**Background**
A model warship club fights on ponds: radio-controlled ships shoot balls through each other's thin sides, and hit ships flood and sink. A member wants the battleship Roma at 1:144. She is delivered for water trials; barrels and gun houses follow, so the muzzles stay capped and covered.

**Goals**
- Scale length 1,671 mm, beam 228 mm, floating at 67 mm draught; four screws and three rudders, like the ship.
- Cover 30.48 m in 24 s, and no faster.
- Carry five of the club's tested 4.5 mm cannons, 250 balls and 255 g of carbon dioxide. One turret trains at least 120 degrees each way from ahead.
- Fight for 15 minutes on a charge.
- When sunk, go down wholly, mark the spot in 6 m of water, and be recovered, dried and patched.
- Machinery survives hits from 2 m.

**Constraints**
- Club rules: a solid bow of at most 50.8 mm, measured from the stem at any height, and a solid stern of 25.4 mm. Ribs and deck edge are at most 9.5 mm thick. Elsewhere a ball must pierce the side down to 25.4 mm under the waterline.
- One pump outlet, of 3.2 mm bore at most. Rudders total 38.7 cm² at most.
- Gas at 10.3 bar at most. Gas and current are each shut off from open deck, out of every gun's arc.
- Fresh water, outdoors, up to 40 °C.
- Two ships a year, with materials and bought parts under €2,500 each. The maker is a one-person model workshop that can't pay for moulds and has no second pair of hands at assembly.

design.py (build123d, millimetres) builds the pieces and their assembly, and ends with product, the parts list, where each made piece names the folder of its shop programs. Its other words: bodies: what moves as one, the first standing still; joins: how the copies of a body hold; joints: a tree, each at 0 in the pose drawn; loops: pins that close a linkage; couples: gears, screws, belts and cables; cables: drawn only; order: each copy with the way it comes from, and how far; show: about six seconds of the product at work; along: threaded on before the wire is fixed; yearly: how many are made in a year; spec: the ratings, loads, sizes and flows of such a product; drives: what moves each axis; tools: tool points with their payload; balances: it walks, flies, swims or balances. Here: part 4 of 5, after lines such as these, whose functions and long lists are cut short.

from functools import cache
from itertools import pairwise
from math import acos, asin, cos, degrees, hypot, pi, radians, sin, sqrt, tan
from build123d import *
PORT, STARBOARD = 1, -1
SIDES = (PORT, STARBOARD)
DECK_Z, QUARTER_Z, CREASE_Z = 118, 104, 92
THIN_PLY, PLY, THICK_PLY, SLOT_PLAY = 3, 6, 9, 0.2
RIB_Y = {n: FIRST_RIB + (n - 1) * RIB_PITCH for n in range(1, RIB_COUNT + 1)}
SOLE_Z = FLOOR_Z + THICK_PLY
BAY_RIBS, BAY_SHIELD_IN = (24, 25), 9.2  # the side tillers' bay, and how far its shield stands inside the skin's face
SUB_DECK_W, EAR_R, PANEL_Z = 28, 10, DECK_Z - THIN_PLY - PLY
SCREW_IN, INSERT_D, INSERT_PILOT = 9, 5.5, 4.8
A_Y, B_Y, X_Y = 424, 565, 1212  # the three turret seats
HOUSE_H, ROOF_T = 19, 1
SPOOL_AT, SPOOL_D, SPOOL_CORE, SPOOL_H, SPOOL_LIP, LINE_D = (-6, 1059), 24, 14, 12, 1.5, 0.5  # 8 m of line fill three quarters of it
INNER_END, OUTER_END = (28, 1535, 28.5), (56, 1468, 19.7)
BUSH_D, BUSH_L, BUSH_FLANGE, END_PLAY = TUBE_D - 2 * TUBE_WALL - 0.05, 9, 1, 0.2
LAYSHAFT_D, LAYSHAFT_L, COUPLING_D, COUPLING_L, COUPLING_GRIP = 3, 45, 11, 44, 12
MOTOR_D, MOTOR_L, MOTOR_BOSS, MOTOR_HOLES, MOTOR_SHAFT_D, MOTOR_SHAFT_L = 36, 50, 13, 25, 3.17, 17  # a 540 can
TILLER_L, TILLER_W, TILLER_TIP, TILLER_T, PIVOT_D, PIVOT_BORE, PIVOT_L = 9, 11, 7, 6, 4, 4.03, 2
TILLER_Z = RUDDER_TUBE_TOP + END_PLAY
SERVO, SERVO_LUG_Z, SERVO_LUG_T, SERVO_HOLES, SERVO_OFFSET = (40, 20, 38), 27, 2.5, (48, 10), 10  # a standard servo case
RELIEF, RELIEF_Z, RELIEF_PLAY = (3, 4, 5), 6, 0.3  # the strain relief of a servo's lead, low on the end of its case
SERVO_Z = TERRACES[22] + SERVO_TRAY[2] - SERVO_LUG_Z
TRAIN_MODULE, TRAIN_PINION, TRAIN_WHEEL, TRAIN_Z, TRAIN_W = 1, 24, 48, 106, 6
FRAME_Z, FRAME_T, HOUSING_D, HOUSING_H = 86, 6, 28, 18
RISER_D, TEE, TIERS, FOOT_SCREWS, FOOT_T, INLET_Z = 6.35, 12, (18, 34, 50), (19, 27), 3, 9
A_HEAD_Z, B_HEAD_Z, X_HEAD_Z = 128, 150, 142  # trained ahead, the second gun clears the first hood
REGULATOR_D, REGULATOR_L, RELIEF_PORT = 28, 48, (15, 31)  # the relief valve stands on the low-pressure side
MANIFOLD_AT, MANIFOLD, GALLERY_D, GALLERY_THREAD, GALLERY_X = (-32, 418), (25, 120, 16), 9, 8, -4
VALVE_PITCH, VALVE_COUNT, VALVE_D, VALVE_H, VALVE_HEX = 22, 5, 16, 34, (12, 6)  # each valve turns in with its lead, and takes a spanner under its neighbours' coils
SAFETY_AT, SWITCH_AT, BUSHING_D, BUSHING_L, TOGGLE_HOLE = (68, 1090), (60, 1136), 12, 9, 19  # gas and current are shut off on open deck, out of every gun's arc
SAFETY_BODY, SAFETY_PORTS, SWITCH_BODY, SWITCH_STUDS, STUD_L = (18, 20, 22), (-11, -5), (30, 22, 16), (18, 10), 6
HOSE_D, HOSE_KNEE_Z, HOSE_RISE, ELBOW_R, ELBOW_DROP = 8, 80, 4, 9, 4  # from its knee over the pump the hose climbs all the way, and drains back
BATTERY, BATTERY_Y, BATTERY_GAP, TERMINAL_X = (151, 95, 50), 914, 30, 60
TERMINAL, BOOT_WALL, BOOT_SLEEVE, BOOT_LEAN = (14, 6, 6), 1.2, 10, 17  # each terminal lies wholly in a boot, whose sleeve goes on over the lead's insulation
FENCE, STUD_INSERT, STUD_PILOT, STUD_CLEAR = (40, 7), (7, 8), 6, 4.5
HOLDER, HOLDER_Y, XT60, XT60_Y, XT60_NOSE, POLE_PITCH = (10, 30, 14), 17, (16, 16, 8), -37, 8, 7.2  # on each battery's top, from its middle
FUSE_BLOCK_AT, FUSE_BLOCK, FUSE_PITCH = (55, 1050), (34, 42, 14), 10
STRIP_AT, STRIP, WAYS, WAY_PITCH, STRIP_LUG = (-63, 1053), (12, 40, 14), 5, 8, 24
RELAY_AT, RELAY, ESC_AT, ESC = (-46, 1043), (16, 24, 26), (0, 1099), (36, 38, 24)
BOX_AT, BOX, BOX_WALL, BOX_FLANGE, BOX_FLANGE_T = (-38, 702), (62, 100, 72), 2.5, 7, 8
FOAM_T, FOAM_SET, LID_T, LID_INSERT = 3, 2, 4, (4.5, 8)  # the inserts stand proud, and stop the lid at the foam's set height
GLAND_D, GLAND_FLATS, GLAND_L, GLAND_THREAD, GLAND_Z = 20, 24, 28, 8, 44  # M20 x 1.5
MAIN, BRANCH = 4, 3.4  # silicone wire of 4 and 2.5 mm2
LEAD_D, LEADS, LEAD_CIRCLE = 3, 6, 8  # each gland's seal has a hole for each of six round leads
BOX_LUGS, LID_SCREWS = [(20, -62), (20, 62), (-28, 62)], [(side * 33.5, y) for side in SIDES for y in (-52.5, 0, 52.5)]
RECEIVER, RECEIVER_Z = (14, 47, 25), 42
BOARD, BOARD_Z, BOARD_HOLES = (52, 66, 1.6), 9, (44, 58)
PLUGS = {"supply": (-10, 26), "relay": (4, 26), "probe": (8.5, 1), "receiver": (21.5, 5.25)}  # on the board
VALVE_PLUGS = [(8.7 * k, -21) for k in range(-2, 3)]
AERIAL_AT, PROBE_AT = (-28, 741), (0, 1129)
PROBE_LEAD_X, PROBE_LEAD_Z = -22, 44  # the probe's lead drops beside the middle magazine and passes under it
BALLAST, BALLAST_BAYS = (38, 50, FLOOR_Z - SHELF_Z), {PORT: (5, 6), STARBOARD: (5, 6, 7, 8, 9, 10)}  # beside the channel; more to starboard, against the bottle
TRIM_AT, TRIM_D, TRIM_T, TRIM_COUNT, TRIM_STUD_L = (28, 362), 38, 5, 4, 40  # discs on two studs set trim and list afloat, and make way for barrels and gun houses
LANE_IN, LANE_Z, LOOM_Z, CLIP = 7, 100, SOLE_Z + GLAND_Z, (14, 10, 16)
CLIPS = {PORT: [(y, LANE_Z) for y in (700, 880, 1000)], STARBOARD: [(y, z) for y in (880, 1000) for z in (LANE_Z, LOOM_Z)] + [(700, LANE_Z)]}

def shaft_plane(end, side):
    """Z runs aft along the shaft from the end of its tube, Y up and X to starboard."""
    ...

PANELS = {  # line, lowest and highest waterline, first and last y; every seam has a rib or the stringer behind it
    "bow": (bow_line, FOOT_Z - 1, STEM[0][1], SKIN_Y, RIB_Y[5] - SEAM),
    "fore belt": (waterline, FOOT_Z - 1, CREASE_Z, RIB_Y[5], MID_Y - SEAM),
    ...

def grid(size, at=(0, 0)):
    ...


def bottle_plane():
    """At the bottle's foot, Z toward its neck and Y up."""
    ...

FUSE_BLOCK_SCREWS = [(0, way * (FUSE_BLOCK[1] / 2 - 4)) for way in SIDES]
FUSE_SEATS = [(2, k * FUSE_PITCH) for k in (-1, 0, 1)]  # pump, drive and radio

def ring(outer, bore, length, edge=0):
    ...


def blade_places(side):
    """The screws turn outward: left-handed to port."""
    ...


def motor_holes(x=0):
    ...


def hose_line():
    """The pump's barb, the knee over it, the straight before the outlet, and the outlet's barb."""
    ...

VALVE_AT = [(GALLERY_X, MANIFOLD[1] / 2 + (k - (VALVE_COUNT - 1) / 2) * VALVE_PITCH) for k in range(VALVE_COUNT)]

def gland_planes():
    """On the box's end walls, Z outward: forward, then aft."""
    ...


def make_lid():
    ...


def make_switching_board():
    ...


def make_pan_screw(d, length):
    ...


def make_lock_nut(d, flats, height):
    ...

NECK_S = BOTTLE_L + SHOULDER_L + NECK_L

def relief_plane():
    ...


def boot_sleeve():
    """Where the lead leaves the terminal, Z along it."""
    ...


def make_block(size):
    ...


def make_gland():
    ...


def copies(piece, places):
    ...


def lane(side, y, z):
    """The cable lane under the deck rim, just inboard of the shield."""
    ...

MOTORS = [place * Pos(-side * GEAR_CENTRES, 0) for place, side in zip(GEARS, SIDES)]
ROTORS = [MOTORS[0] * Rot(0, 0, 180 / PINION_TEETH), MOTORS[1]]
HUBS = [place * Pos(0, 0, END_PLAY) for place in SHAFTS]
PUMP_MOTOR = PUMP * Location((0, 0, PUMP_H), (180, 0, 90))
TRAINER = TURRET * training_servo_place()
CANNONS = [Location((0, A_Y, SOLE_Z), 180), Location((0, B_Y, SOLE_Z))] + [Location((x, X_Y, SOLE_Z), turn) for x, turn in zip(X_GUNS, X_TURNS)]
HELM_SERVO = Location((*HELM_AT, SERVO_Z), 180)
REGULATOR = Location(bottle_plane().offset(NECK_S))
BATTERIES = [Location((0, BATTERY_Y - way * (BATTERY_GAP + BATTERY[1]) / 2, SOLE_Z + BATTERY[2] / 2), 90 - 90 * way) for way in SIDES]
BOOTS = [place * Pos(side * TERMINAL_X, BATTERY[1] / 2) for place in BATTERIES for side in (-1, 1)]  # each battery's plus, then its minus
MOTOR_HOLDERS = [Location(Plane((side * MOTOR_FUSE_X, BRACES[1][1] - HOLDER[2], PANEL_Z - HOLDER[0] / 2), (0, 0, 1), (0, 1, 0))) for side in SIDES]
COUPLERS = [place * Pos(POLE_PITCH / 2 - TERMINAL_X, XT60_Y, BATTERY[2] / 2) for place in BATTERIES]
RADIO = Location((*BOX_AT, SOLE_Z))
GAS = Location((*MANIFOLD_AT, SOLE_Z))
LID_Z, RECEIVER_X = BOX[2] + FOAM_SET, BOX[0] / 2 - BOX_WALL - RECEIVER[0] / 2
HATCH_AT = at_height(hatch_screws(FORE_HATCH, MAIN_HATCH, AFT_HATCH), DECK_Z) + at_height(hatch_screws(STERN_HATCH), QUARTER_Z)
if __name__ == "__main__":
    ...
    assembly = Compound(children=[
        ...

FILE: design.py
        RADIO * Pos(0, 0, LID_Z) * make_lid(),  # Lid-1
        *copies(make_pan_screw(3, 10), [RADIO * Pos(x, y, LID_Z + LID_T) for x, y in LID_SCREWS]),  # Lid screw
        *copies(make_gland(), [RADIO * Location(plane) for plane in gland_planes()]),  # Gland
        *copies(make_lock_nut(GLAND_D, GLAND_FLATS, 4), [RADIO * Location(plane.offset(-BOX_WALL - 4)) for plane in gland_planes()]),  # Gland nut
        Location((*AERIAL_AT, SOLE_Z + LID_Z)) * ring(4, 2, 32),  # Aerial tube-1
        RADIO * Pos(0, 0, BOARD_Z) * make_switching_board(),  # Switching board-1
        *copies(make_pan_screw(2.9, 6.5), [RADIO * Pos(x, y, BOARD_Z + BOARD[2]) for x, y in grid(BOARD_HOLES)]),  # Board screw
        RADIO * Pos(RECEIVER_X, 0, RECEIVER_Z) * make_block(RECEIVER),  # Receiver-1
    ])


# ---------------------------------------------------------------- the product

def named(name, *numbers):
    return [f"{name}-{k}" for k in numbers]


def first(name, count):
    return named(name, *range(1, count + 1))


def by_side(name, places):
    count = len(places[PORT])
    return first(name, count), first(name, count + len(places[STARBOARD]))[count:]


def pair(name):
    return [f"{side} {name}-1" for side in ("Port", "Starboard")]


def made(material, finish, *names):
    return {name: {"folder": name.lower().replace(" ", "_").replace("-", "_"), "material": material, "finish": finish} for name in names}


def bought(what, finish, material, grams, threads=(), **more):
    return {"bought": what, "finish": finish, "material": material, "grams": grams, **({"threads": list(threads)} if threads else {}), **more}


def standard(what, *names, material="stainless steel 304"):
    return {name: {"bought": what, "finish": "stainless steel", "material": material} for name in names}


def thread(d, pitch, start, end, male=False):
    return {"male": male, "d": d, "pitch": pitch, "from": list(start), "to": list(end)}


def both(*names):
    return [f"{side} {name}" for name in names for side in ("Port", "Starboard")]


HULL_GREY, TOWER_GREY = "#94949c paint", "#6c6f67 paint"
BOTTOM = ["Baseboard", "Fore keel", "Aft keel", *both("bow block", "fore filler", "mid filler", "aft filler"), "Counter", "Stern block"]  # what the sheathing covers
RIBS = [f"Rib {n:02d}" for n in RIB_Y]
MOTOR = "540 brushed motor 6 V, 13500 rpm unloaded, 0.035 N m at 9 A"
RUDDER_SERVO, TRAINING_SERVO = "waterproof metal-geared servo 6 V, 0.9 N m, with horn", "waterproof sail-winch servo 6 V, 0.6 N m, 1.5 turns"
SAFETY, SWITCH = "3-way toggle valve 17 bar, vents when off", "sealed two-pole toggle switch 12 V, 50 A a pole"
CANNON = {name: f"hobby combat cannon 4.5 mm, 50 balls, with spring-return pneumatic feed cylinder, riser {z - SOLE_Z - 2} mm" for name, z in zip("ABX", (A_HEAD_Z, B_HEAD_Z, X_HEAD_Z))}
BUSHING = [thread(BUSHING_D, 0.75, (0, 0, 0), (0, 0, BUSHING_L), True)]

pieces = {
    **made("plywood", "plywood", *RIBS, "Sub-deck", "Stern sub-deck", "Sole", "Gun bed", "Servo tray", "Fence", "Battery bridge", "Fore cradle", "Aft cradle", "Neck fork", "Trim pad", "Hose hanger"),
    **made("plywood", HULL_GREY, "Rib 21", "Baseboard", "Fore keel", "Aft keel", *both("bow block"), "Stern block", "Upper deck", "Stern deck", "Fore hatch", "Main hatch", "Aft hatch", "Stern hatch"),
    **made("cedar", HULL_GREY, *both("fore filler", "mid filler", "aft filler", *[f"{name} panel" for name in PANELS]), "Counter", "Stringer"),
    **made("cedar", TOWER_GREY, "Deckhouse", "After house", "Tower foot", "Lower bridge", "Middle bridge", "Upper bridge", "Conning level", "Lower rangefinder", "Upper rangefinder",
           "Director", "Fore funnel", "Aft funnel", "Fore funnel cap", "Aft funnel cap", "Casing", "After tower"),
    **made("cedar", "#9a2424 paint", "Wing deck"),
    **made("cedar", "#ece4d8 paint", "Wheelhouse", "Director arm"),
    **made("cedar", "#bfa955 paint", "Platform", "Locker"),
    **made("plywood", TOWER_GREY, "Bridge deck"),
    **made("aluminium 6061-T6", TOWER_GREY, "Mast"),
    **made("beech", "beech", "Tower dowel", "Peg", "Float peg", "Cleat", "Motor bed"),
    **made("beech", HULL_GREY, "Hatch knob"),
    **made("ABS", "#ecebe8 plastic", "Roof", "After roof", "Wing screen"),
    **made("ABS", "black plastic", "Gear guard"),
    **made("PVC", HULL_GREY, "A seat", "B seat", "X seat"),
    **made("PA12", "#7fb08c paint", "A hood", "B hood"),
    **made("PA12", "#96a09c paint", "X hood"),
    **made("PA12", "grey plastic", "Volute", "Pump head", "Turret frame"),
    **made("PA12", HULL_GREY, "Outlet"),
    **made("PA12", "grey paint", "Radio box"),
    **made("PC", "clear", *both("shield"), "Stern shield", "Bay shield", "Tiller shield", "Lid"),
    **made("foam", "black rubber", "Gasket", "Battery pad"),  # closed-cell EPDM
    **made("aluminium 5052-H32", "aluminium", *both("motor mount")),
    **made("aluminium 6061-T6", "aluminium", "Spindle", "Bridge post"),
    **made("acetal (POM)", "white plastic", "Wheel", "Training wheel", "Training pinion"),
    **made("stainless steel 303", "stainless steel", "Inner shaft", "Outer shaft", "Layshaft"),
    **made("stainless steel 304", "stainless steel", "Ballast", "Bow ballast", "Trim weight", "Screen"),
    **made("phosphor bronze", "bronze", "Bush", "Greaser", "Middle bush"),
    **made("brass C260", "brass", "Inner tube", "Outer tube", "Inner strut leg", "Outer strut leg", "Blade", "Main rudder blade", "Side rudder blade", "Tiller", "Yoke"),
    **made("brass C360", "brass", "Strut sleeve", "Collar", "Left-hand hub", "Right-hand hub", "Pinion", "Main stock", "Side stock", "Main rudder tube", "Side rudder tube", "Impeller", "Manifold"),
    **made("FR4", "green", "Switching board"),
    **standard("ISO10642 M3x8", "Hatch screw"),
    **standard("WOOD 3x20", "Deckhouse screw"),
    **standard("TAPPING 2.9x9.5", "Mount screw", "Pump foot screw", "Frame screw", "Cannon screw", "Box screw"),
    **standard("TAPPING 2.9x13", "Terminal screw"),
    **standard("TAPPING 2.9x22", "Manifold screw", "Fuse block screw"),
    **standard("TAPPING 2.9x6.5", "Board screw"),
    **standard("TAPPING 2.9x19", "Pump screw"),
    **standard("TAPPING 2.2x9.5", "Servo screw"),
    **standard("TAPPING 2.2x6.5", "Guard screw"),
    **standard("ISO7045 M3x6", "Motor screw", "Spline screw"),
    **standard("ISO7045 M3x10", "Lid screw", "Pump motor screw"),
    **standard("ROD M4x16", "Post screw"),
    **standard(f"ROD M4x{TRIM_STUD_L}", "Trim stud"),
    **standard("DIN315 M4", "Trim nut"),
    **standard("ISO4026 M3x3", "Hub screw", "Head screw"),
    **standard("ISO4026 M3x4", "Collar screw", "Coupling screw", "Pinion screw", "Tiller screw", "Impeller screw"),
    **standard("ISO4026 M3x8", "Wheel screw", "Training wheel screw", "Hood screw"),
    **standard("ISO7089 M3", "Spline washer"),
    **standard("BEARING 6801", "Turret outer ring", "Turret inner ring", material="stainless steel 420"),
    "Hood insert": {"bought": "INSERT M3x4", "finish": "brass", "material": "brass"},
    "Stud insert": bought("brass screw-in insert for wood, M4 x 8", "brass", "brass", 1.6,
                          [thread(d, pitch, (0, 0, STUD_INSERT[1]), (0, 0, 0), pitch < 0) for d, pitch in ((4, 0.7), (STUD_INSERT[0], -1.5))]),
    "Bridge screw": bought("stainless knurled thumb screw DIN 464 M4 x 16", "stainless steel", "stainless steel 304", 9, [thread(4, 0.7, (0, 0, 0), (0, 0, -16), True)]),
    "Grease nipple": bought("grease nipple M3 with ball check", "brass", "brass", 0.6, [thread(3, 0.5, (0, 0, 0), (0, 0, -3), True)]),
    "Shaft seal": bought("radial lip seal NBR for a 3.17 shaft, 8 x 3", "black rubber", "rubber NBR", 0.2),
    "Lid insert": bought("brass self-tapping insert for plastics, M3 x 8", "brass", "brass", 0.5, [thread(d, pitch, (0, 0, 0), (0, 0, LID_INSERT[1]), pitch < 0) for d, pitch in ((3, 0.5), (LID_INSERT[0], -0.5))]),
    "Hatch insert": bought("brass screw-in insert for wood, M3 x 6", "brass", "brass", 0.7, [thread(3, 0.5, (0, 0, PLY), (0, 0, 0)), thread(INSERT_D, -1, (0, 0, PLY), (0, 0, 0), True)]),
    "Pivot screw": bought("stainless shoulder screw M3, shoulder 4 x 2", "stainless steel", "stainless steel 304", 1, [thread(3, 0.5, (0, 0, 0), (0, 0, -4), True)]),
    "Panel nut": bought("panel nut M12 x 0.75", "nickel", "brass", 2, [thread(BUSHING_D, 0.75, (0, 0, 0), (0, 0, 2.5))]),
    "Circlip": bought("stainless circlip DIN 471 12 x 1", "stainless steel", "stainless steel 420", 0.5, flexible=True),
    "Layshaft outer ring": bought("flanged stainless ball bearing SF623 3 x 10 x 4", "stainless steel", "stainless steel 420", 1.3),
    "Layshaft inner ring": bought("flanged stainless ball bearing SF623 3 x 10 x 4", "stainless steel", "stainless steel 420", 0.5),
    "Motor": bought(MOTOR, "zinc steel", "steel", 115, [thread(3, 0.5, (x, y, 0), (x, y, -5)) for x, y in motor_holes()]),
    "Rotor": bought(MOTOR, "steel", "steel", 55),
    "Coupling": bought("double universal coupling 3 to 3.17 mm", "brass", "brass", 18, [thread(3, 0.5, (0, COUPLING_D / 2, z), (0, 1.5, z)) for z in (COUPLING_GRIP / 2, COUPLING_L - COUPLING_GRIP / 2)]),
    "Rudder servo": bought(RUDDER_SERVO, "black plastic", "ABS", 52),
    "Servo horn": bought(RUDDER_SERVO, "aluminium", "aluminium", 6, [thread(3, 0.5, *[(TILLER_L, 0, TILLER_Z + TILLER_T - SERVO_Z - z) for z in (0, 4)])]),
    "Training servo": bought(TRAINING_SERVO, "black plastic", "ABS", 52),
    "Servo spline": bought(TRAINING_SERVO, "brass", "brass", 4, [thread(3, 0.5, *[(0, 0, TRAIN_Z + TRAIN_W - FRAME_Z - FRAME_T + SERVO_LUG_Z - z) for z in (0.2, 7)])]),
    **{f"{name} cannon": bought(what, "copper", "copper", 95) for name, what in CANNON.items()},
    **{f"{name} piston": bought(what, "brass", "brass", 2) for name, what in CANNON.items()},
    "Cannon head": bought("hobby cannon elbow with O-ring swivel and safety cap", "brass", "brass", 14),
    "Bottle": bought("aluminium CO2 bottle 9 oz with pin valve and anti-siphon tube, filled", "aluminium", "aluminium", 780, [thread(21, 1.814, (0, 0, NECK_S - 2), (0, 0, NECK_S + 10), True)]),
    "Regulator": bought("CO2 regulator set to 10.3 bar, with burst disc", "brass", "brass", 160,
                        [thread(21, 1.814, (0, 0, 0), (0, 0, 10)), thread(5, 0.8, relief_plane().origin, relief_plane().offset(-6).origin)]),
    "Relief valve": bought("relief valve M5, opens at 12 bar", "brass", "brass", 6, [thread(5, 0.8, (0, 0, 0), (0, 0, -4), True)]),
    "Fore strap": bought("hook-and-loop strap 20 mm", "black fabric", "fabric", 5, flexible=True),
    "Aft strap": bought("hook-and-loop strap 20 mm", "black fabric", "fabric", 5, flexible=True),
    "Firing valve": bought("3/2-way solenoid valve 6 V 3 W, 17 bar, M5 stud under a 12 mm hexagon, vents its outlet when off", "nickel", "brass", 38, [thread(5, 0.8, (0, 0, 0), (0, 0, -3.5), True)]),
    "Inlet fitting": bought("hose barb M10 x 1 for 4 mm hose", "brass", "brass", 9, [thread(10, 1, (0, 0, 0), (0, 0, -6), True)]),
    "Gallery plug": bought("hex socket screw plug M10 x 1 with collar", "brass", "brass", 6, [thread(10, 1, (0, 0, 0), (0, 0, -6), True)]),
    "Safety valve": bought(SAFETY, "brass", "brass", 45, BUSHING),
    "Valve lever": bought(SAFETY, "blackened steel", "brass", 1),
    "Main switch": bought(SWITCH, "black plastic", "PA6", 40, BUSHING),
    "Switch lever": bought(SWITCH, "nickel", "brass", 1),
    "Battery": bought("sealed lead battery 6 V 12 Ah", "dark grey plastic", "ABS", 1900),
    "Terminal boot": bought("insulating boot for a battery terminal and a 4 mm lead", "black rubber", "rubber EPDM", 1),
    "Battery plug": bought("keyed XT60 plug, 60 A, on the battery's leads", "yellow plastic", "PA6", 3.5),
    "Battery socket": bought("keyed XT60 socket, 60 A, on the ship's leads", "yellow plastic", "PA6", 3.5),
    "Terminal strip": bought("terminal strip with one common bar, 5 ways, 100 A", "white plastic", "PA6", 35),
    "Fuse holder": bought("in-line blade fuse holder 40 A", "black plastic", "PA6", 8),
    "Fuse block": bought("blade fuse block with common feed, 3 ways, 100 A", "black plastic", "PA6", 45),
    **{name: bought(f"blade fuse {amps} A", f"{colour} plastic", "PA6", 1.5)
       for name, amps, colour in (("Fuse", 40, "orange"), ("Drive fuse", 30, "green"), ("Motor fuse", 10, "red"), ("Pump fuse", 15, "blue"), ("Radio fuse", 7.5, "brown"))},
    "Pump relay": bought("sealed relay 35 A, coil 6 V 0.25 A", "black plastic", "PA6", 22),
    "Gland": bought("cable gland M20 with a seal for 6 leads of 3 mm and sealing washer, IP68", "grey plastic", "PA6", 12, [thread(GLAND_D, 1.5, (0, 0, 0), (0, 0, -GLAND_THREAD), True)]),
    "Gland nut": bought("lock nut M20 x 1.5", "grey plastic", "PA6", 2, [thread(GLAND_D, 1.5, (0, 0, 0), (0, 0, 4))]),
    "Aerial tube": bought("capped aerial tube 4 x 32", "white plastic", "PA6", 0.5),
    "Speed controller": bought("waterproof reversing brushed speed controller 6 V 80 A for two motors, with failsafe", "black plastic", "ABS", 70),
    "Receiver": bought("2.4 GHz receiver 6 V, 6 channels, with failsafe", "black plastic", "ABS", 12),
    "Water probe": bought("two-pin water probe 5 V", "black plastic", "PVC", 4),
    "Clip": bought("self-adhesive cable clip", "white plastic", "PA6", 0.8),
    "Spool": bought("fixed spool with 8 m of braided recovery line, 0.5 mm", "orange plastic", "ABS", 5),
}


def route(d, finish, *corners):
    """A lead or hose through corners, each rounded to at least 3.4 diameters."""
    points = [Vector(corner) for corner in corners]
    through = [(points[0], points[1] - points[0])]
    for a, b, c in zip(points, points[1:], points[2:]):
        come, go = (b - a).normalized(), (c - b).normalized()
        cut = max(3.4 * d * tan(radians(come.get_angle(go)) / 2), min((b - a).length, (c - b).length, 50) / 4)
        through += [(b - come * cut, come), (b + go * cut, go)]
    through.append((points[-1], points[-1] - points[-2]))
    return {"d": d, "finish": finish, "through": [["hull", [round(v, 2) for v in at], [round(v, 4) for v in way.normalized()]] for at, way in through]}


def spot(place, x=0, y=0, z=0):
    return tuple((place * Pos(x, y, z)).position)


def in_loom(k, at, mitre=0):
    """Lead k of six, which keep their places in the gland's seal all along the lane."""
    dx, dz = LEAD_CIRCLE / 2 * cos(2 * pi * k / LEADS), LEAD_CIRCLE / 2 * sin(2 * pi * k / LEADS)
    return at[0] + dx, at[1] + mitre * dx, at[2] + dz


def fore_lead(k, y):
    """From y in the radio box through its forward gland."""
    return [in_loom(k, spot(RADIO, 0, y, GLAND_Z)), in_loom(k, spot(RADIO, 0, -BOX[1] / 2 - GLAND_L - 12, GLAND_Z), -0.7)]


def aft_lead(k, y):
    """From y in the radio box through its after gland, and down the starboard lane past the batteries."""
    return [in_loom(k, spot(RADIO, 0, y, GLAND_Z)), *[in_loom(k, at, 1) for at in ((BOX_AT[0], LOOM_TURN_Y, LOOM_Z), lane(STARBOARD, LOOM_TURN_Y, LOOM_Z))],
            *[in_loom(k, at) for at in in_lane(STARBOARD, LOOM_Z, 850, 1025)]]


def in_lane(side, z, y0, y1):
    return [lane(side, y, z) for y in LANE_Y if y0 <= y <= y1]


def plug(name, dx=0):
    """Up from a plug of the switching board."""
    x, y = PLUGS.get(name) or VALVE_PLUGS[name]
    return [spot(RADIO, x + dx, y, z) for z in (BOARD_Z + BOARD[2], BOARD_Z + 10)]


def channel(y, z):
    """A socket in the receiver's outboard side."""
    return spot(RADIO, RECEIVER_X - RECEIVER[0] / 2, y, RECEIVER_Z + z)


def down_to(terminal, z):
    return [(*terminal[:2], z), terminal]


def up_from(terminal, z):
    return down_to(terminal, z)[::-1]


def on_top(at, size, x=0, y=0):
    return at[0] + x, at[1] + y, SOLE_Z + size[2]


def pole(k, sign, y):
    """Of battery k's plug and socket: plus 1, minus -1."""
    return spot(COUPLERS[k], -sign * POLE_PITCH / 2, y, XT60[2] / 2)


def battery_leads(k):
    """Out of the boots and over the battery's top: the plus through its fuse, the minus round the bridge."""
    top, cross = (BATTERY[2] + XT60[2]) / 2, -14
    on = lambda *corners: [spot(BATTERIES[k], *corner) for corner in corners]
    plus, minus = ([spot(boot * boot_sleeve(), z=s) for s in (0, (top - TERMINAL[2] / 2) / cos(radians(BOOT_LEAN)))] for boot in BOOTS[2 * k:2 * k + 2])
    return [route(MAIN, RED, *plus, *on((-TERMINAL_X, HOLDER_Y + HOLDER[1] / 2, top))),
            route(MAIN, RED, *on((-TERMINAL_X, HOLDER_Y - HOLDER[1] / 2, top)), pole(k, 1, XT60[1] / 2)),
            route(MAIN, BLACK, *minus, *on((TERMINAL_X, cross, top), (POLE_PITCH - TERMINAL_X, cross, top)), pole(k, -1, XT60[1] / 2))]


def motor_leads(k):
    """From the speed controller to shaft motor k: one lead straight, the other through the motor's own fuse."""
    side = SIDES[k]
    tab = lambda x: spot(MOTORS[k], side * x, 2, -MOTOR_L - 4)
    holder = lambda x: spot(MOTOR_HOLDERS[k], 0, side * x, HOLDER[2] / 2)
    return [route(BRANCH, BLUE, *up_from(on_top(ESC_AT, ESC, side * 14, -7), LOW_Z - 1), *down_to(tab(12), LOW_Z - 1)),
            route(BRANCH, YELLOW, *up_from(on_top(ESC_AT, ESC, side * 3, -7), MID_Z), holder(-HOLDER[1] / 2 - 12), holder(-HOLDER[1] / 2)),
            route(BRANCH, YELLOW, holder(HOLDER[1] / 2), holder(HOLDER[1] / 2 + 12), *down_to(tab(-12), LOW_Z - 1))]


RED, BLACK, BLUE, YELLOW, GREY, HOSE = "red plastic", "black plastic", "blue plastic", "yellow plastic", "grey plastic", "#d8e0e4 plastic"
LANE_Y, LOOM_TURN_Y = (545, 610, 680, 720, 790, 860, 900, 980, 1020, 1070, 1160), 795
LOW_Z, MID_Z, HIGH_Z, STUD_Z = 68, 75, 83, PANEL_Z - SWITCH_BODY[2] - STUD_L / 2  # the heights at which leads cross
MINUS = [on_top(STRIP_AT, STRIP, y=(k - (WAYS - 1) / 2) * WAY_PITCH) for k in range(WAYS)]
FEEDS, FUSED = [on_top(FUSE_BLOCK_AT, FUSE_BLOCK, x, FUSE_BLOCK_SCREWS[0][1]) for x in (-8, 8)], [on_top(FUSE_BLOCK_AT, FUSE_BLOCK, -13, y) for _, y in FUSE_SEATS]
CONTACTS = [on_top(RELAY_AT, RELAY, y=y) for y in (-8, 0, 8)]  # common, make and coil
STUDS = [(x, y, STUD_Z) for x, y in grid((SWITCH_STUDS[0] + 4, SWITCH_STUDS[1]), SWITCH_AT)]  # beside the two outputs, then the two inputs
SAFETY_BARBS = [(SAFETY_AT[0], SAFETY_AT[1] - SAFETY_BODY[1] / 2 - 7, PANEL_Z + z) for z in SAFETY_PORTS]
VALVE_TOPS = [spot(GAS, x, y, MANIFOLD[2] + VALVE_H + 6) for x, y in VALVE_AT]
INLETS = [[spot(place, 0, -TEE / 2 - out, INLET_Z) for out in (21, 7)] for place in CANNONS]
PUMP_TABS = [spot(PUMP_MOTOR, side * 12, -side * 2, -MOTOR_L - 4) for side in SIDES]
SERVO_LEAD = SERVO_OFFSET + SERVO[0] / 2 + RELIEF[0]

# Rails. Each 6 V battery has a boot on each terminal, a 40 A fuse at its plus, a keyed plug and a 50 A pole of the main switch, which cuts every drive and valve.
#        Behind the switch the two join at the fuse block; the terminal strip is the common minus. 32 A in use, 101 A for a moment, in 2 x 4 mm2.
# Drive, 30 A fuse: the 80 A speed controller on 4 mm2, and each shaft motor on its own 2.5 mm2 pair; 2 x 9 A, 2 x 31 A peak.
#        Each pair has a 10 A fuse. A fouled screw draws 18 A at the throttle's end point and opens it in seconds; the other shaft brings her home.
# Pump, 15 A fuse: the 35 A relay in its minus, on 2.5 mm2; 8 A, 33 A peak. A jammed impeller opens this fuse in seconds, and no other.
# Radio, 7.5 A fuse: the board on 1.5 mm2, and through it the receiver and both servos, 3 A. The board has a 5 V regulator for its controller.
# Firing valves, 5 x 0.5 A, and the relay's coil, 0.25 A: a transistor and a twin lead each; the valves have the board's 3 A fuse.
# Water probe: it drives a second transistor on the relay's coil, so that the pump runs whatever receiver and controller do.
#        Its lead ends in a JST PH plug; the relay's and the valves' are the larger JST XH, and don't enter its socket.
# The receiver's six channels: throttle, helm, turret, and, by a five-core lead to the board, fire forward, fire aft and pump.
# Servos and speed controller: a round three-core lead each from the receiver; the servos' potentiometers are the only feedback.
# Gas, 10.3 bar, relieved at 12, in 4 x 2.5 nylon that works at 23 bar at 40 C: bottle, regulator, safety valve, manifold, firing valves, cannons.
# Water, in 8 x 6: pump, hanger, outlet, rising all the way. A hose is drawn to the tip of its barb, and goes over it under a crimped ferrule
cables = [
    *battery_leads(0), *battery_leads(1),
    route(MAIN, RED, pole(0, 1, -XT60[1]), pole(0, 1, -XT60[1] - 14), lane(STARBOARD, 784, HIGH_Z + 2), *in_lane(STARBOARD, HIGH_Z + 2, 850, 1025), lane(STARBOARD, 1062, STUD_Z),
          *[(STUDS[2][0] - 22, y, STUD_Z) for y in (1104, STUDS[2][1])], STUDS[2]),
    route(MAIN, BLACK, pole(0, -1, -XT60[1]), pole(0, -1, -XT60[1] - 20), lane(STARBOARD, 778, STUD_Z), *in_lane(STARBOARD, STUD_Z, 850, 1025), *down_to(MINUS[0], STUD_Z)),
    route(MAIN, RED, pole(1, 1, -XT60[1]), pole(1, 1, -XT60[1] - 23), *[(STUDS[3][0] - 15, y, STUD_Z) for y in (1075, STUDS[3][1])], STUDS[3]),
    route(MAIN, BLACK, pole(1, -1, -XT60[1]), pole(1, -1, -XT60[1] - 15), (0, MINUS[1][1], STUD_Z + 6), *down_to(MINUS[1], STUD_Z + 6)),
    *[route(MAIN, RED, stud, (x, stud[1] - 16, z), *down_to(feed, z)) for stud, x, z, feed in zip(STUDS[:2], (79, 72), (MID_Z, HIGH_Z - 1), FEEDS[::-1])],
    route(MAIN, RED, *up_from(FUSED[1], LOW_Z), *down_to(on_top(ESC_AT, ESC, 5, -15), LOW_Z)),
    route(MAIN, BLACK, *up_from(MINUS[4], LOW_Z), *down_to(on_top(ESC_AT, ESC, -5, -15), LOW_Z)),
    *motor_leads(0), *motor_leads(1),
    route(BRANCH, RED, *up_from(FUSED[0], PUMP_TABS[0][2]), PUMP_TABS[0]),
    route(BRANCH, BLACK, PUMP_TABS[1], *down_to(CONTACTS[1], PUMP_TABS[1][2])),
    route(BRANCH, BLACK, *up_from(CONTACTS[0], LOW_Z), *down_to(MINUS[2], LOW_Z)),

    route(LEAD_D, RED, *plug("supply", 2.5), *aft_lead(1, 20), in_loom(1, lane(STARBOARD, 1086, LOOM_Z)), (26, 1087, MID_Z - 1), *down_to(FUSED[2], MID_Z + 2)),
    route(LEAD_D, BLACK, *plug("supply", -2.5), *aft_lead(5, 30), in_loom(5, lane(STARBOARD, 1048, LOOM_Z)), *down_to(MINUS[3], LOW_Z - 2)),
    route(LEAD_D, GREY, *plug("relay"), *aft_lead(0, 27), in_loom(0, lane(STARBOARD, CONTACTS[2][1] + 2, LOOM_Z)), *down_to(CONTACTS[2], MID_Z - 1)),
    route(LEAD_D, GREY, *plug("probe"), *aft_lead(2, 1), in_loom(2, lane(STARBOARD, PROBE_AT[1], LOOM_Z)),
          *down_to((PROBE_LEAD_X, PROBE_AT[1], PROBE_LEAD_Z), MID_Z - 4), *down_to((*PROBE_AT, SOLE_Z + 4), PROBE_LEAD_Z)),
    route(LEAD_D, GREY, channel(14, 2), *aft_lead(4, 32), in_loom(4, lane(STARBOARD, 1112, LOOM_Z)), (-55, 1114, MID_Z), *down_to(on_top(ESC_AT, ESC, 0, 15), MID_Z)),
    route(LEAD_D, GREY, channel(8, 5), *aft_lead(3, 8), *[in_loom(3, lane(STARBOARD, y, LOOM_Z)) for y in (1160, 1280)],
          *down_to(spot(HELM_SERVO, SERVO_LEAD + 12, 0, RELIEF_Z), MID_Z), spot(HELM_SERVO, SERVO_LEAD, 0, RELIEF_Z)),
    route(LEAD_D, GREY, channel(-8, 6), *fore_lead(1, -8), *[spot(TRAINER, SERVO_LEAD + out, 0, RELIEF_Z) for out in (4, 0)]),
    route(LEAD_D, GREY, spot(RADIO, *PLUGS["receiver"], RECEIVER_Z), plug("receiver")[0]),
    route(1.2, GREY, *[spot(RADIO, RECEIVER_X, y, BOX[2] - 10) for y in (RECEIVER[1] / 2, 30)], (*AERIAL_AT, SOLE_Z + BOX[2] - 10), (*AERIAL_AT, SOLE_Z + LID_Z + 30)),
    *[route(LEAD_D, GREY, *plug(n), *fore_lead(k, start), in_loom(k, lane(STARBOARD, 598, LOOM_Z), -0.7), in_loom(k, lane(STARBOARD, y, LOOM_Z)),
            (x - VALVE_D / 2, y, in_loom(k, (0, 0, LOOM_Z))[2])) for n, (k, start, (x, y, _)) in enumerate(zip((3, 4, 2, 5, 0), (-21, -26, -17, -26, -21), VALVE_TOPS))],
    route(4, HOSE, *[spot(REGULATOR, z=REGULATOR_L + s) for s in (8, 24)], lane(PORT, 516, SAFETY_BARBS[0][2]), *in_lane(PORT, SAFETY_BARBS[0][2], 600, 1025),
          (SAFETY_AT[0], 1060, SAFETY_BARBS[0][2]), SAFETY_BARBS[0]),
    route(4, HOSE, SAFETY_BARBS[1], (SAFETY_AT[0], 1060, SAFETY_BARBS[1][2]), *in_lane(PORT, SAFETY_BARBS[1][2], 540, 1025)[::-1], lane(PORT, MANIFOLD_AT[1] - 27, SAFETY_BARBS[1][2]),
          *down_to(spot(GAS, GALLERY_X, -27, MANIFOLD[2] / 2), SAFETY_BARBS[1][2]), spot(GAS, GALLERY_X, -13, MANIFOLD[2] / 2)),
    *[route(4, HOSE, *up_from(VALVE_TOPS[k], LANE_Z - 1), (0, y, LANE_Z - 1), (0, y, INLETS[k][1][2]), INLETS[k][1]) for k, y in ((0, A_Y + 42), (1, B_Y - 42))],
    *[route(4, HOSE, *up_from(VALVE_TOPS[k], max(z, LANE_Z + 1)), *in_lane(STARBOARD, z, 540, 1165), lane(STARBOARD, inlet[0][1], z), *down_to(inlet[0], z), inlet[1])
      for k, z, inlet in zip((2, 3, 4), (LANE_Z + 4.3, LANE_Z, LANE_Z - 4.3), INLETS[:1:-1])],
    route(HOSE_D, HOSE, *hose_line()),
    route(LINE_D, "orange plastic",  # the recovery line, glued under the float's roof
          *[(SPOOL_AT[0] + x, SPOOL_AT[1], DECK_Z + z) for x, z in ((SPOOL_CORE / 2, SPOOL_H / 2), (SPOOL_D / 2 + 4, SPOOL_H / 2), (SPOOL_D / 2 + 4, HOUSE_H))]),
]

PANEL_RIBS = {name: [n for n, y in RIB_Y.items() if y0 - 1 < y < y1 + 1] for name, (*_, y0, y1) in PANELS.items()}
TOWER = ["Tower foot-1", "Wing deck-1", "Lower bridge-1", "Bridge deck-1", "Middle bridge-1", "Bridge deck-2", "Upper bridge-1", "Bridge deck-3", "Conning level-1",
         "Lower rangefinder-1", "Upper rangefinder-1", "Director-1"]
TUBE_COPIES = first("Inner tube", 2) + first("Outer tube", 2)
LEG_COPIES = first("Inner strut leg", 2) + first("Outer strut leg", 2)
SHAFT_COPIES = first("Inner shaft", 2) + first("Outer shaft", 2)
HUB_COPIES = ["Left-hand hub-1", "Right-hand hub-1", "Left-hand hub-2", "Right-hand hub-2"]
STOCK_COPIES, RUDDER_COPIES = ["Main stock-1"] + first("Side stock", 2), ["Main rudder blade-1"] + first("Side rudder blade", 2)
RUDDER_TUBES = ["Main rudder tube-1"] + first("Side rudder tube", 2)
CANNON_COPIES, PISTON_COPIES = (["A %s-1" % part, "B %s-1" % part] + first("X " + part, 3) for part in ("cannon", "piston"))
CANNON_SLIDES = (10, 0, -14, 10, -14)  # aft, once lifted, so that the magazine's lower tiers come clear of the sub-deck
BALLAST_COPIES, CLIP_COPIES = by_side("Ballast", BALLAST_BAYS), by_side("Clip", CLIPS)
BRANCH_FUSES = [f"{name} fuse-1" for name in ("Pump", "Drive", "Radio")]
SHAFT_NAMES = ["port shaft", "starboard shaft", "port idle shaft", "starboard idle shaft"]
RUDDER_NAMES = ["main rudder", "port rudder", "starboard rudder"]
FEED_NAMES = ["A feed", "B feed", "X feed 1", "X feed 2", "X feed 3"]


def rib(*numbers):
    return [f"Rib {n:02d}-1" for n in numbers]


def blades(k):
    return named("Blade", 3 * k + 1, 3 * k + 2, 3 * k + 3)


def joined(how, one, *others):
    return [[one, other, how] for other in others]


def shaft_body(k):
    line = [SHAFT_COPIES[k], HUB_COPIES[k], *blades(k), *[f"{name}-{k + 1}" for name in ("Hub screw", "Collar", "Collar screw")]]
    gear = [f"{name}-{k + 1}" for name in ("Layshaft", "Wheel", "Wheel screw", "Coupling")] + [f"{name}-{2 * k + i}" for name in ("Coupling screw", "Layshaft inner ring") for i in (1, 2)]
    return line + gear * (k < 2)


bodies = {
    "hull": ["Baseboard-1"],
    **{name: shaft_body(k) for k, name in enumerate(SHAFT_NAMES)},
    **{f"{side} motor": [f"{name}-{k}" for name in ("Rotor", "Pinion", "Pinion screw")] for k, side in ((1, "port"), (2, "starboard"))},
    "helm": ["Servo horn-1", "Pivot screw-1"],
    "yoke": ["Yoke-1"],
    **{name: [STOCK_COPIES[k], RUDDER_COPIES[k], f"Tiller-{k + 1}", f"Tiller screw-{k + 1}", f"Pivot screw-{k + 2}"] for k, name in enumerate(RUDDER_NAMES)},
    "pump": ["Rotor-3", "Impeller-1", "Impeller screw-1"],
    "turret": ["Spindle-1", *first("Turret inner ring", 2), "Circlip-1", "Training wheel-1", "Training wheel screw-1", "Gear guard-1", *first("Guard screw", 2),
               "Head screw-1", "Cannon head-2", "B hood-1", "Hood screw-2", "Hood insert-2"],
    "training servo": ["Servo spline-1", "Training pinion-1", "Spline washer-1", "Spline screw-1"],
    **{name: [copy] for name, copy in zip(FEED_NAMES, PISTON_COPIES)},
    "safety valve": ["Valve lever-1"],
    "main switch": ["Switch lever-1"],
}

# Wood, tubes and turret bearings are set in epoxy, skin and pads in contact cement, the bushes in retaining compound, which heat lets go.
# Brass is soft soldered. Set screws in metal, motor and pivot screws and studs take thread lock; gas threads and the pump's joint, seal and motor screws take a sealant that stays soft.
# Every seam of the bottom is filled with thickened epoxy. The bottom is faired and given its SHEATHING as one, before shafts, rudders and skin go on.
joins = [
    *joined("glue", "Baseboard-1", "Fore keel-1", "Aft keel-1", *pair("fore filler"), *pair("mid filler"), *pair("aft filler")),
    *joined("glue", "Fore keel-1", *pair("bow block"), *pair("fore filler"), *rib(1, 2, 3, 4, 5)),
    *joined("glue", "Aft keel-1", "Counter-1", *pair("aft filler"), *rib(19, 20, 21, 22, 23, 24)),
    *joined("glue", "Counter-1", *pair("aft filler"), "Stern block-1", *rib(25, 26), "Main rudder tube-1"),
    *joined("glue", "Sub-deck-1", *rib(*range(1, 22)), "Upper deck-1", "Outlet-1", "Hose hanger-1"),
    *joined("glue", "Stern sub-deck-1", *rib(*range(21, 27)), "Stern block-1", "Stern deck-1"),
    *joined("glue", "Sole-1", *rib(*range(5, 19)), "Fore cradle-1", "Aft cradle-1", "Neck fork-1", *first("Fence", 4), "Water probe-1"),
    [*pair("bow block"), "glue"],
    *[join for k, side in enumerate(("Port", "Starboard")) for join in (
        *joined("glue", f"{side} fore filler-1", f"{side} bow block-1", f"{side} mid filler-1", *rib(1, 2, 3, 4, 5), f"{side} bow panel-1", f"Trim pad-{k + 1}", "Bow ballast-1"),
        *joined("glue", f"{side} mid filler-1", f"{side} aft filler-1", *rib(*range(5, 20)), *BALLAST_COPIES[k], "Motor bed-1",
                f"{side} fore belt panel-1", f"{side} waist belt panel-1"),
        *joined("glue", f"{side} aft filler-1", *rib(*range(19, 25)), "Gun bed-1", "Servo tray-1", f"{side} waist belt panel-1", f"{side} stern belt panel-1",
                *TUBE_COPIES[k::2], *LEG_COPIES[k::2], RUDDER_TUBES[k + 1], f"Stern shield-{k + 1}"),
        *joined("glue", "Counter-1", f"{side} stern belt panel-1", f"Tiller shield-{k + 1}"),
        *joined("glue", f"{side} bow block-1", f"{side} bow panel-1", "Upper deck-1"),
        *joined("glue", "Sub-deck-1", *[f"{side} {name} panel-1" for name in ("bow", "fore strake", "waist strake")]),
        *joined("glue", "Stern block-1", f"{side} stern belt panel-1", f"{side} stern strake panel-1"),
        *joined("glue", "Stern sub-deck-1", f"{side} stern strake panel-1", f"Stern shield-{k + 1}", f"Tiller shield-{k + 1}"),
        *joined("glue", f"Stringer-{k + 1}", *rib(*range(5, 27)), *[f"{side} {name} panel-1" for name in PANELS if name != "bow"]),
        *joined("glue", f"Bay shield-{k + 1}", f"{side} aft filler-1", *rib(*BAY_RIBS)),
        *joined("glue", f"{side} shield-1", *rib(*range(5, 21)), *CLIP_COPIES[k]),
        *[join for name, ribs in PANEL_RIBS.items() for join in joined("glue", f"{side} {name} panel-1", *rib(*ribs))])],
    *[[f"{name} seat-1", f"{deck} hatch-1", "glue"] for name, deck in zip("ABX", ("Fore", "Main", "Aft"))],
    *joined("glue", "Main hatch-1", *first("Cleat", 4), *first("Float peg", 3), "Spool-1"),
    ["Stern hatch-1", "Hatch knob-1", "glue"], *[[f"{name} hood-1", f"Hood insert-{k + 1}", "press"] for k, name in enumerate("ABX")],
    *joined("glue", "Deckhouse-1", "Roof-1", "Tower dowel-1", "Mast-1", *first("Peg", 4)),
    *[[a, b, "glue"] for a, b in pairwise(["Roof-1"] + TOWER)],
    *joined("glue", "Wing deck-1", "Wheelhouse-1", *first("Wing screen", 2)),
    *joined("glue", "Upper rangefinder-1", *first("Director arm", 2)),
    *joined("glue", "Roof-1", "Fore funnel-1", "Aft funnel-1", "Casing-1", "After tower-1"),
    *[[f"{name} funnel-1", f"{name} funnel cap-1", "glue"] for name in ("Fore", "Aft")],
    *joined("glue", "Platform-1", "After tower-1", "Locker-1"),
    ["After house-1", "After roof-1", "glue"], ["After house-1", "Main hatch-1", "rests"],
    *[join for k in range(4) for join in (
        *joined("glue", TUBE_COPIES[k], f"Bush-{k + 1}", f"Greaser-{k + 1}"), *joined("solder", HUB_COPIES[k], *blades(k)),
        [LEG_COPIES[k], f"Strut sleeve-{k + 1}", "solder"], [TUBE_COPIES[k], f"Strut sleeve-{k + 1}", "glue"])],
    *[join for n in (1, 2) for join in joined("glue", f"Inner tube-{n}", f"Middle bush-{n}", *rib(20))],
    *[[stock, blade, "solder"] for stock, blade in zip(STOCK_COPIES, RUDDER_COPIES)],
    *[join for k in (0, 1) for i in (1, 2) for join in (  # the layshaft is only a push fit, so that its wheel can be changed
        [pair("motor mount")[k], f"Layshaft outer ring-{2 * k + i}", "press"], [f"Layshaft-{k + 1}", f"Layshaft inner ring-{2 * k + i}", "press"])],
    *joined("glue", "Turret frame-1", *first("Turret outer ring", 2)),
    *joined("press", "Spindle-1", *first("Turret inner ring", 2)),
    ["Servo spline-1", "Training pinion-1", "press"], ["Pump head-1", "Shaft seal-1", "glue"],
    *[[f"{a}-{n}", f"{b}-{n}", "press"] for n in (1, 2) for a, b in (("Fuse holder", "Fuse"), ("Battery plug", "Battery socket"))],
    *[[f"Fuse holder-{n + 2}", f"Motor fuse-{n}", "press"] for n in (1, 2)],
    *[[f"Battery-{n}", f"Terminal boot-{2 * n - i}", "press"] for n in (1, 2) for i in (1, 0)],
    *joined("press", "Fuse block-1", *BRANCH_FUSES),  # between spring clips
    *[[CANNON_COPIES[k], f"Cannon head-{k + 1}", "crimp"] for k in (0, 2, 3, 4)],  # the olive of a compression fitting
    *joined("tie", "Bottle-1", "Fore strap-1", "Aft strap-1"), *joined("linked", "Sole-1", "Fore strap-1", "Aft strap-1"),  # drawn tight and closed by hook and loop
    *[[f"Battery-{n}", f"{name}-{n}", "glue"] for n in (1, 2) for name in ("Fuse holder", "Battery plug")],
    ["Radio box-1", "Receiver-1", "glue"], *joined("glue", "Sole-1", "Speed controller-1", "Pump relay-1"), *joined("glue", "Sub-deck-1", *named("Fuse holder", 3, 4)),  # on double-sided foam tape
    *joined("glue", "Battery bridge-1", *first("Battery pad", 2)), ["Lid-1", "Aerial tube-1", "glue"],
]

ABOVE, BELOW, TO_PORT, TO_STARBOARD, AHEAD, ASTERN = [0, 0, 1], [0, 0, -1], [1, 0, 0], [-1, 0, 0], [0, -1, 0], [0, 1, 0]
SHAFT_AFT, SHAFT_UP = list(shaft_plane(INNER_END, PORT).z_dir), list(shaft_plane(INNER_END, PORT).y_dir)
SHAFT_AHEAD, BOTTLE_AHEAD = [-v for v in SHAFT_AFT], list(bottle_plane().z_dir)


def put(what, side=ABOVE, travel=140):
    return {"put": [what] if isinstance(what, str) else what, "from": side, "travel": travel}


def led(what, *path):
    return {"put": [what] if isinstance(what, str) else what, "path": [list(move) for move in path]}


def group(name, start, *steps):
    return {"group": name, "steps": [{"put": [start] if isinstance(start, str) else start}, *steps]}


def from_sides(names, travel=130):
    return [put(names[0], TO_PORT, travel), put(names[1], TO_STARBOARD, travel)]


def gear_set(k):
    """The motor, its gears and the coupling on their mount."""
    n, rings = k + 1, lambda i: [f"Layshaft {ring} ring-{2 * k + i}" for ring in ("outer", "inner")]
    return [group(f"gear set {n}", pair("motor mount")[k], led(rings(1), Vector(SHAFT_AFT) * 8, Vector(SHAFT_UP) * 40), led(rings(2), Vector(SHAFT_AHEAD) * 8, Vector(SHAFT_UP) * 40),
                  put(f"Wheel-{n}", SHAFT_UP, 50), put(f"Layshaft-{n}", SHAFT_AFT, 50), put(f"Wheel screw-{n}", SHAFT_UP, 20),
                  put([f"Motor-{n}", f"Rotor-{n}"], SHAFT_AHEAD, 30), put(named("Motor screw", 2 * k + 1, 2 * k + 2), SHAFT_AFT, 40),
                  put(f"Pinion-{n}", SHAFT_AFT, 40), put(f"Pinion screw-{n}", list((ROTORS[k] * Pos(0, 1)).position - ROTORS[k].position), 25),
                  put(f"Coupling-{n}", SHAFT_AFT, 20), put(f"Coupling screw-{2 * k + 1}", SHAFT_UP, 20)),
            led(f"@gear set {n}", (0, 0, 17), (0, 62, 0), (0, 0, 110))]


def shaft_line(k):
    n = k + 1
    radial = [list((HUBS[k] * place * Pos(1, 0)).position - (HUBS[k] * place).position) for place in blade_places(SIDES[k % 2])]
    middle = [put(f"Middle bush-{n}", SHAFT_AFT, 160)] * (k < 2)
    return [group(f"strut {n}", f"Strut sleeve-{n}", put(LEG_COPIES[k], ABOVE, 10)), put(f"@strut {n}", BELOW, 60),
            group(f"tube {n}", TUBE_COPIES[k], *middle, put(f"Bush-{n}", SHAFT_AFT, 15)), put(f"@tube {n}", SHAFT_AFT, 450),
            led(f"Greaser-{n}", Vector(SHAFT_AHEAD) * (BUSH_L + 1), (0, 0, 110)), put(f"Grease nipple-{n}", SHAFT_UP),
            group(f"screw {n}", HUB_COPIES[k], *[put(blade, out, 10) for blade, out in zip(blades(k), radial)], put(SHAFT_COPIES[k], SHAFT_AHEAD, 20), put(f"Hub screw-{n}", SHAFT_UP, 20))]


order = [
    {"put": ["Baseboard-1"]}, put(pair("mid filler")), put("Fore keel-1", AHEAD, 30), *from_sides(pair("fore filler")), *from_sides(pair("bow block")),
    put("Aft keel-1", ASTERN, 30), *from_sides(pair("aft filler")), put("Counter-1", ASTERN, 30), put("Stern block-1", ASTERN, 30),
    put(rib(*RIB_Y)), *from_sides(first("Stringer", 2)),
    put(BALLAST_COPIES[0] + BALLAST_COPIES[1]), put(["Bow ballast-1", *first("Trim pad", 2), "Motor bed-1", "Gun bed-1", "Servo tray-1"]),
    put("Sole-1"), put(["Fore cradle-1", "Aft cradle-1", "Neck fork-1", *first("Fence", 4), "Water probe-1", *first("Stud insert", 4)]),
    put(first("Trim stud", 2) + first("Post screw", 2)), put(first("Bridge post", 2)),
    put(["Terminal strip-1", "Fuse block-1", "Pump relay-1", "Speed controller-1"]), put(first("Terminal screw", 2) + first("Fuse block screw", 2)),
    *[led(f"Bay shield-{n}", (-side * 20, 0, 0), (0, 0, 50)) for n, side in enumerate(SIDES, 1)],
    put(pair("shield") + first("Stern shield", 2) + first("Tiller shield", 2)), put(CLIP_COPIES[0], TO_STARBOARD, 20), put(CLIP_COPIES[1], TO_PORT, 20),
    put(["Sub-deck-1", "Stern sub-deck-1"], ABOVE, 50), put(first("Hatch insert", len(HATCH_AT)), ABOVE, 40),
    *[step for k in range(4) for step in shaft_line(k)],
    led(["Safety valve-1", "Valve lever-1"], (0, 0, -25), (-15, 90, 0), (0, 0, 80)), led(["Main switch-1", "Switch lever-1"], (0, 0, -25), (-15, 40, 0), (0, 0, 80)),
    put(first("Panel nut", 2), ABOVE, 30),
    *gear_set(0), *gear_set(1), put(first("Mount screw", 4), SHAFT_UP),
    put(first("Collar", 4), SHAFT_UP), *[put(f"@screw {n}", SHAFT_AFT, 480) for n in range(1, 5)], put(first("Collar screw", 4), SHAFT_UP), put(named("Coupling screw", 2, 4), SHAFT_UP),
    put(RUDDER_TUBES, BELOW, 90),
    *[step for k in range(3) for step in (group(f"rudder {k + 1}", STOCK_COPIES[k], put(RUDDER_COPIES[k], BELOW, 30)), put(f"@rudder {k + 1}", BELOW, 90))],
    *[step for n in (1, 2, 3) for step in (group(f"tiller {n}", f"Tiller-{n}", put(f"Tiller screw-{n}", ASTERN, 12)), put(f"@tiller {n}", ABOVE, 50))],
    put(["Rudder servo-1", "Servo horn-1"], ABOVE, 90), put(first("Servo screw", 4), ABOVE, 60), put("Yoke-1", ABOVE, 50), put(first("Pivot screw", 4), ABOVE, 40),
    group("pump", "Pump head-1", put("Shaft seal-1", ABOVE, 15), put(["Motor-3", "Rotor-3"], ABOVE, 30), put(first("Pump motor screw", 2), BELOW, 30),
          put("Impeller-1", BELOW, 20), put("Impeller screw-1", TO_STARBOARD, 30), put("Volute-1", BELOW, 15), put("Screen-1", BELOW, 10), put(first("Pump screw", 4), BELOW, 25)),
    put("@pump"), put(first("Pump foot screw", 2)),
    led("Hose hanger-1", (0, 0, -7), (0, -40, 0), (0, 0, 70)), led("Outlet-1", (0, 0, -10), (0, -30, 0), (0, 0, 50)),
    group("valves", "Manifold-1", put(first("Firing valve", VALVE_COUNT), ABOVE, 15), put("Inlet fitting-1", AHEAD, 15), put("Gallery plug-1", ASTERN, 15)),
    led("@valves", (0, 0, 2), (0, 110, 0), (0, 0, 110)), put(first("Manifold screw", 2)),
    *[led([cannon, piston], (0, 0, 35), (0, slide, 0), (0, 0, 110)) if slide else put([cannon, piston]) for cannon, piston, slide in zip(CANNON_COPIES, PISTON_COPIES, CANNON_SLIDES)],
    put(first("Cannon screw", 10)),
    group("spindle", "Spindle-1", *[put([f"Turret outer ring-{n}", f"Turret inner ring-{n}"], BELOW, 20) for n in (1, 2)], put("Circlip-1", BELOW, 10),
          put("Training wheel-1", ABOVE, 50), put("Training wheel screw-1", ASTERN, 30)),
    group("training gear", "Turret frame-1", put(["Training servo-1", "Servo spline-1"], ABOVE, 50), put(named("Servo screw", 5, 6, 7, 8), ABOVE, 30)),
    put("@training gear"), put(first("Frame screw", 3)), put("@spindle", ABOVE, 70),
    put("Training pinion-1", ABOVE, 30), put("Spline washer-1", ABOVE, 20), put("Spline screw-1", ABOVE, 20),
    put("Gear guard-1", ABOVE, 40), put(first("Guard screw", 2), ABOVE, 40), put(first("Cannon head", 5), ABOVE, 30), put("Head screw-1", ASTERN, 20),
    group("radio", "Radio box-1", put(first("Lid insert", 6), ABOVE, 10), put("Switching board-1", ABOVE, 80), put(first("Board screw", 4), ABOVE, 80),
          put("Gland-1", AHEAD, 15), put("Gland-2", ASTERN, 15), led("Gland nut-1", (0, 8, 0), (0, 0, 50)), led("Gland nut-2", (0, -8, 0), (0, 0, 50)),
          put("Receiver-1", ABOVE, 50), put("Gasket-1", ABOVE, 10), put("Lid-1", ABOVE, 10), put(first("Lid screw", 6) + ["Aerial tube-1"], ABOVE, 20)),
    put("@radio"), put(first("Box screw", len(BOX_LUGS))),
    *[step for n in (1, 2) for step in (group(f"battery {n}", f"Battery-{n}", put([f"Fuse holder-{n}", f"Battery plug-{n}"], ABOVE, 10), put(f"Fuse-{n}", ABOVE, 15),
                                              put(named("Terminal boot", 2 * n - 1, 2 * n), (ASTERN, AHEAD)[n - 1], 10)), put(f"@battery {n}"))],
    group("bridge", "Battery bridge-1", put(first("Battery pad", 2), BELOW, 10)), put("@bridge", ABOVE, 60), put(first("Bridge screw", 2), ABOVE, 60),
    led(named("Fuse holder", 3, 4), (0, 0, -1), (0, 36, 0), (0, 0, 40)), led(first("Motor fuse", 2), (0, 20, 0), (0, 0, 40)),
    put(BRANCH_FUSES), led("Battery socket-1", (0, -XT60[1], 0), (0, 0, 50)), led("Battery socket-2", (0, XT60[1], 0), (0, 0, 50)),
    *[put(named("Trim weight", 2 * k + 1, 2 * k + 2), ABOVE, 80) for k in range(TRIM_COUNT)], put(first("Trim nut", 2), ABOVE, 50),
    group("gas", "Bottle-1", put("Regulator-1", BOTTLE_AHEAD, 20)),
    {**led("@gas", (0, 60, 18), (0, 0, 70)), "turn": {"at": list(spot(Location(bottle_plane()), z=NECK_S + REGULATOR_L + 8)), "axis": TO_PORT, "angle": 20}},  # nose first
    {"put": ["Fore strap-1", "Aft strap-1"], "in_place": "tied"}, put("Relief valve-1", list(bottle_plane().y_dir), 40),
    *[step for name in ("waist belt", "fore belt", "stern belt", "waist strake", "fore strake", "stern strake", "bow") for step in from_sides(pair(f"{name} panel"))],
    put(["Upper deck-1", "Stern deck-1"], ABOVE, 60),
    group("fore hatch", "Fore hatch-1", put("A seat-1", ABOVE, 10)), group("aft hatch", "Aft hatch-1", put("X seat-1", ABOVE, 10)),
    group("main hatch", "Main hatch-1", put(["B seat-1", *first("Cleat", 4), *first("Float peg", 3), "Spool-1"], ABOVE, 20), put("Deckhouse-1", ABOVE, 30),
          put(named("Deckhouse screw", 1, 3), TO_PORT, 30), put(named("Deckhouse screw", 2, 4), TO_STARBOARD, 30), put("Roof-1", ABOVE, 10),
          put(["Tower dowel-1", "Mast-1", *first("Peg", 4)], ABOVE, 30), put(["Fore funnel-1", "Aft funnel-1"], ABOVE, 20), put("Casing-1", ABOVE, 100),
          put(["Fore funnel cap-1", "Aft funnel cap-1"], ABOVE, 10), *[put(copy, ABOVE, 170) for copy in TOWER + ["After tower-1", "Platform-1", "Locker-1"]],
          put(["Wheelhouse-1", *first("Wing screen", 2)], AHEAD, 30), *from_sides(first("Director arm", 2), 30)),
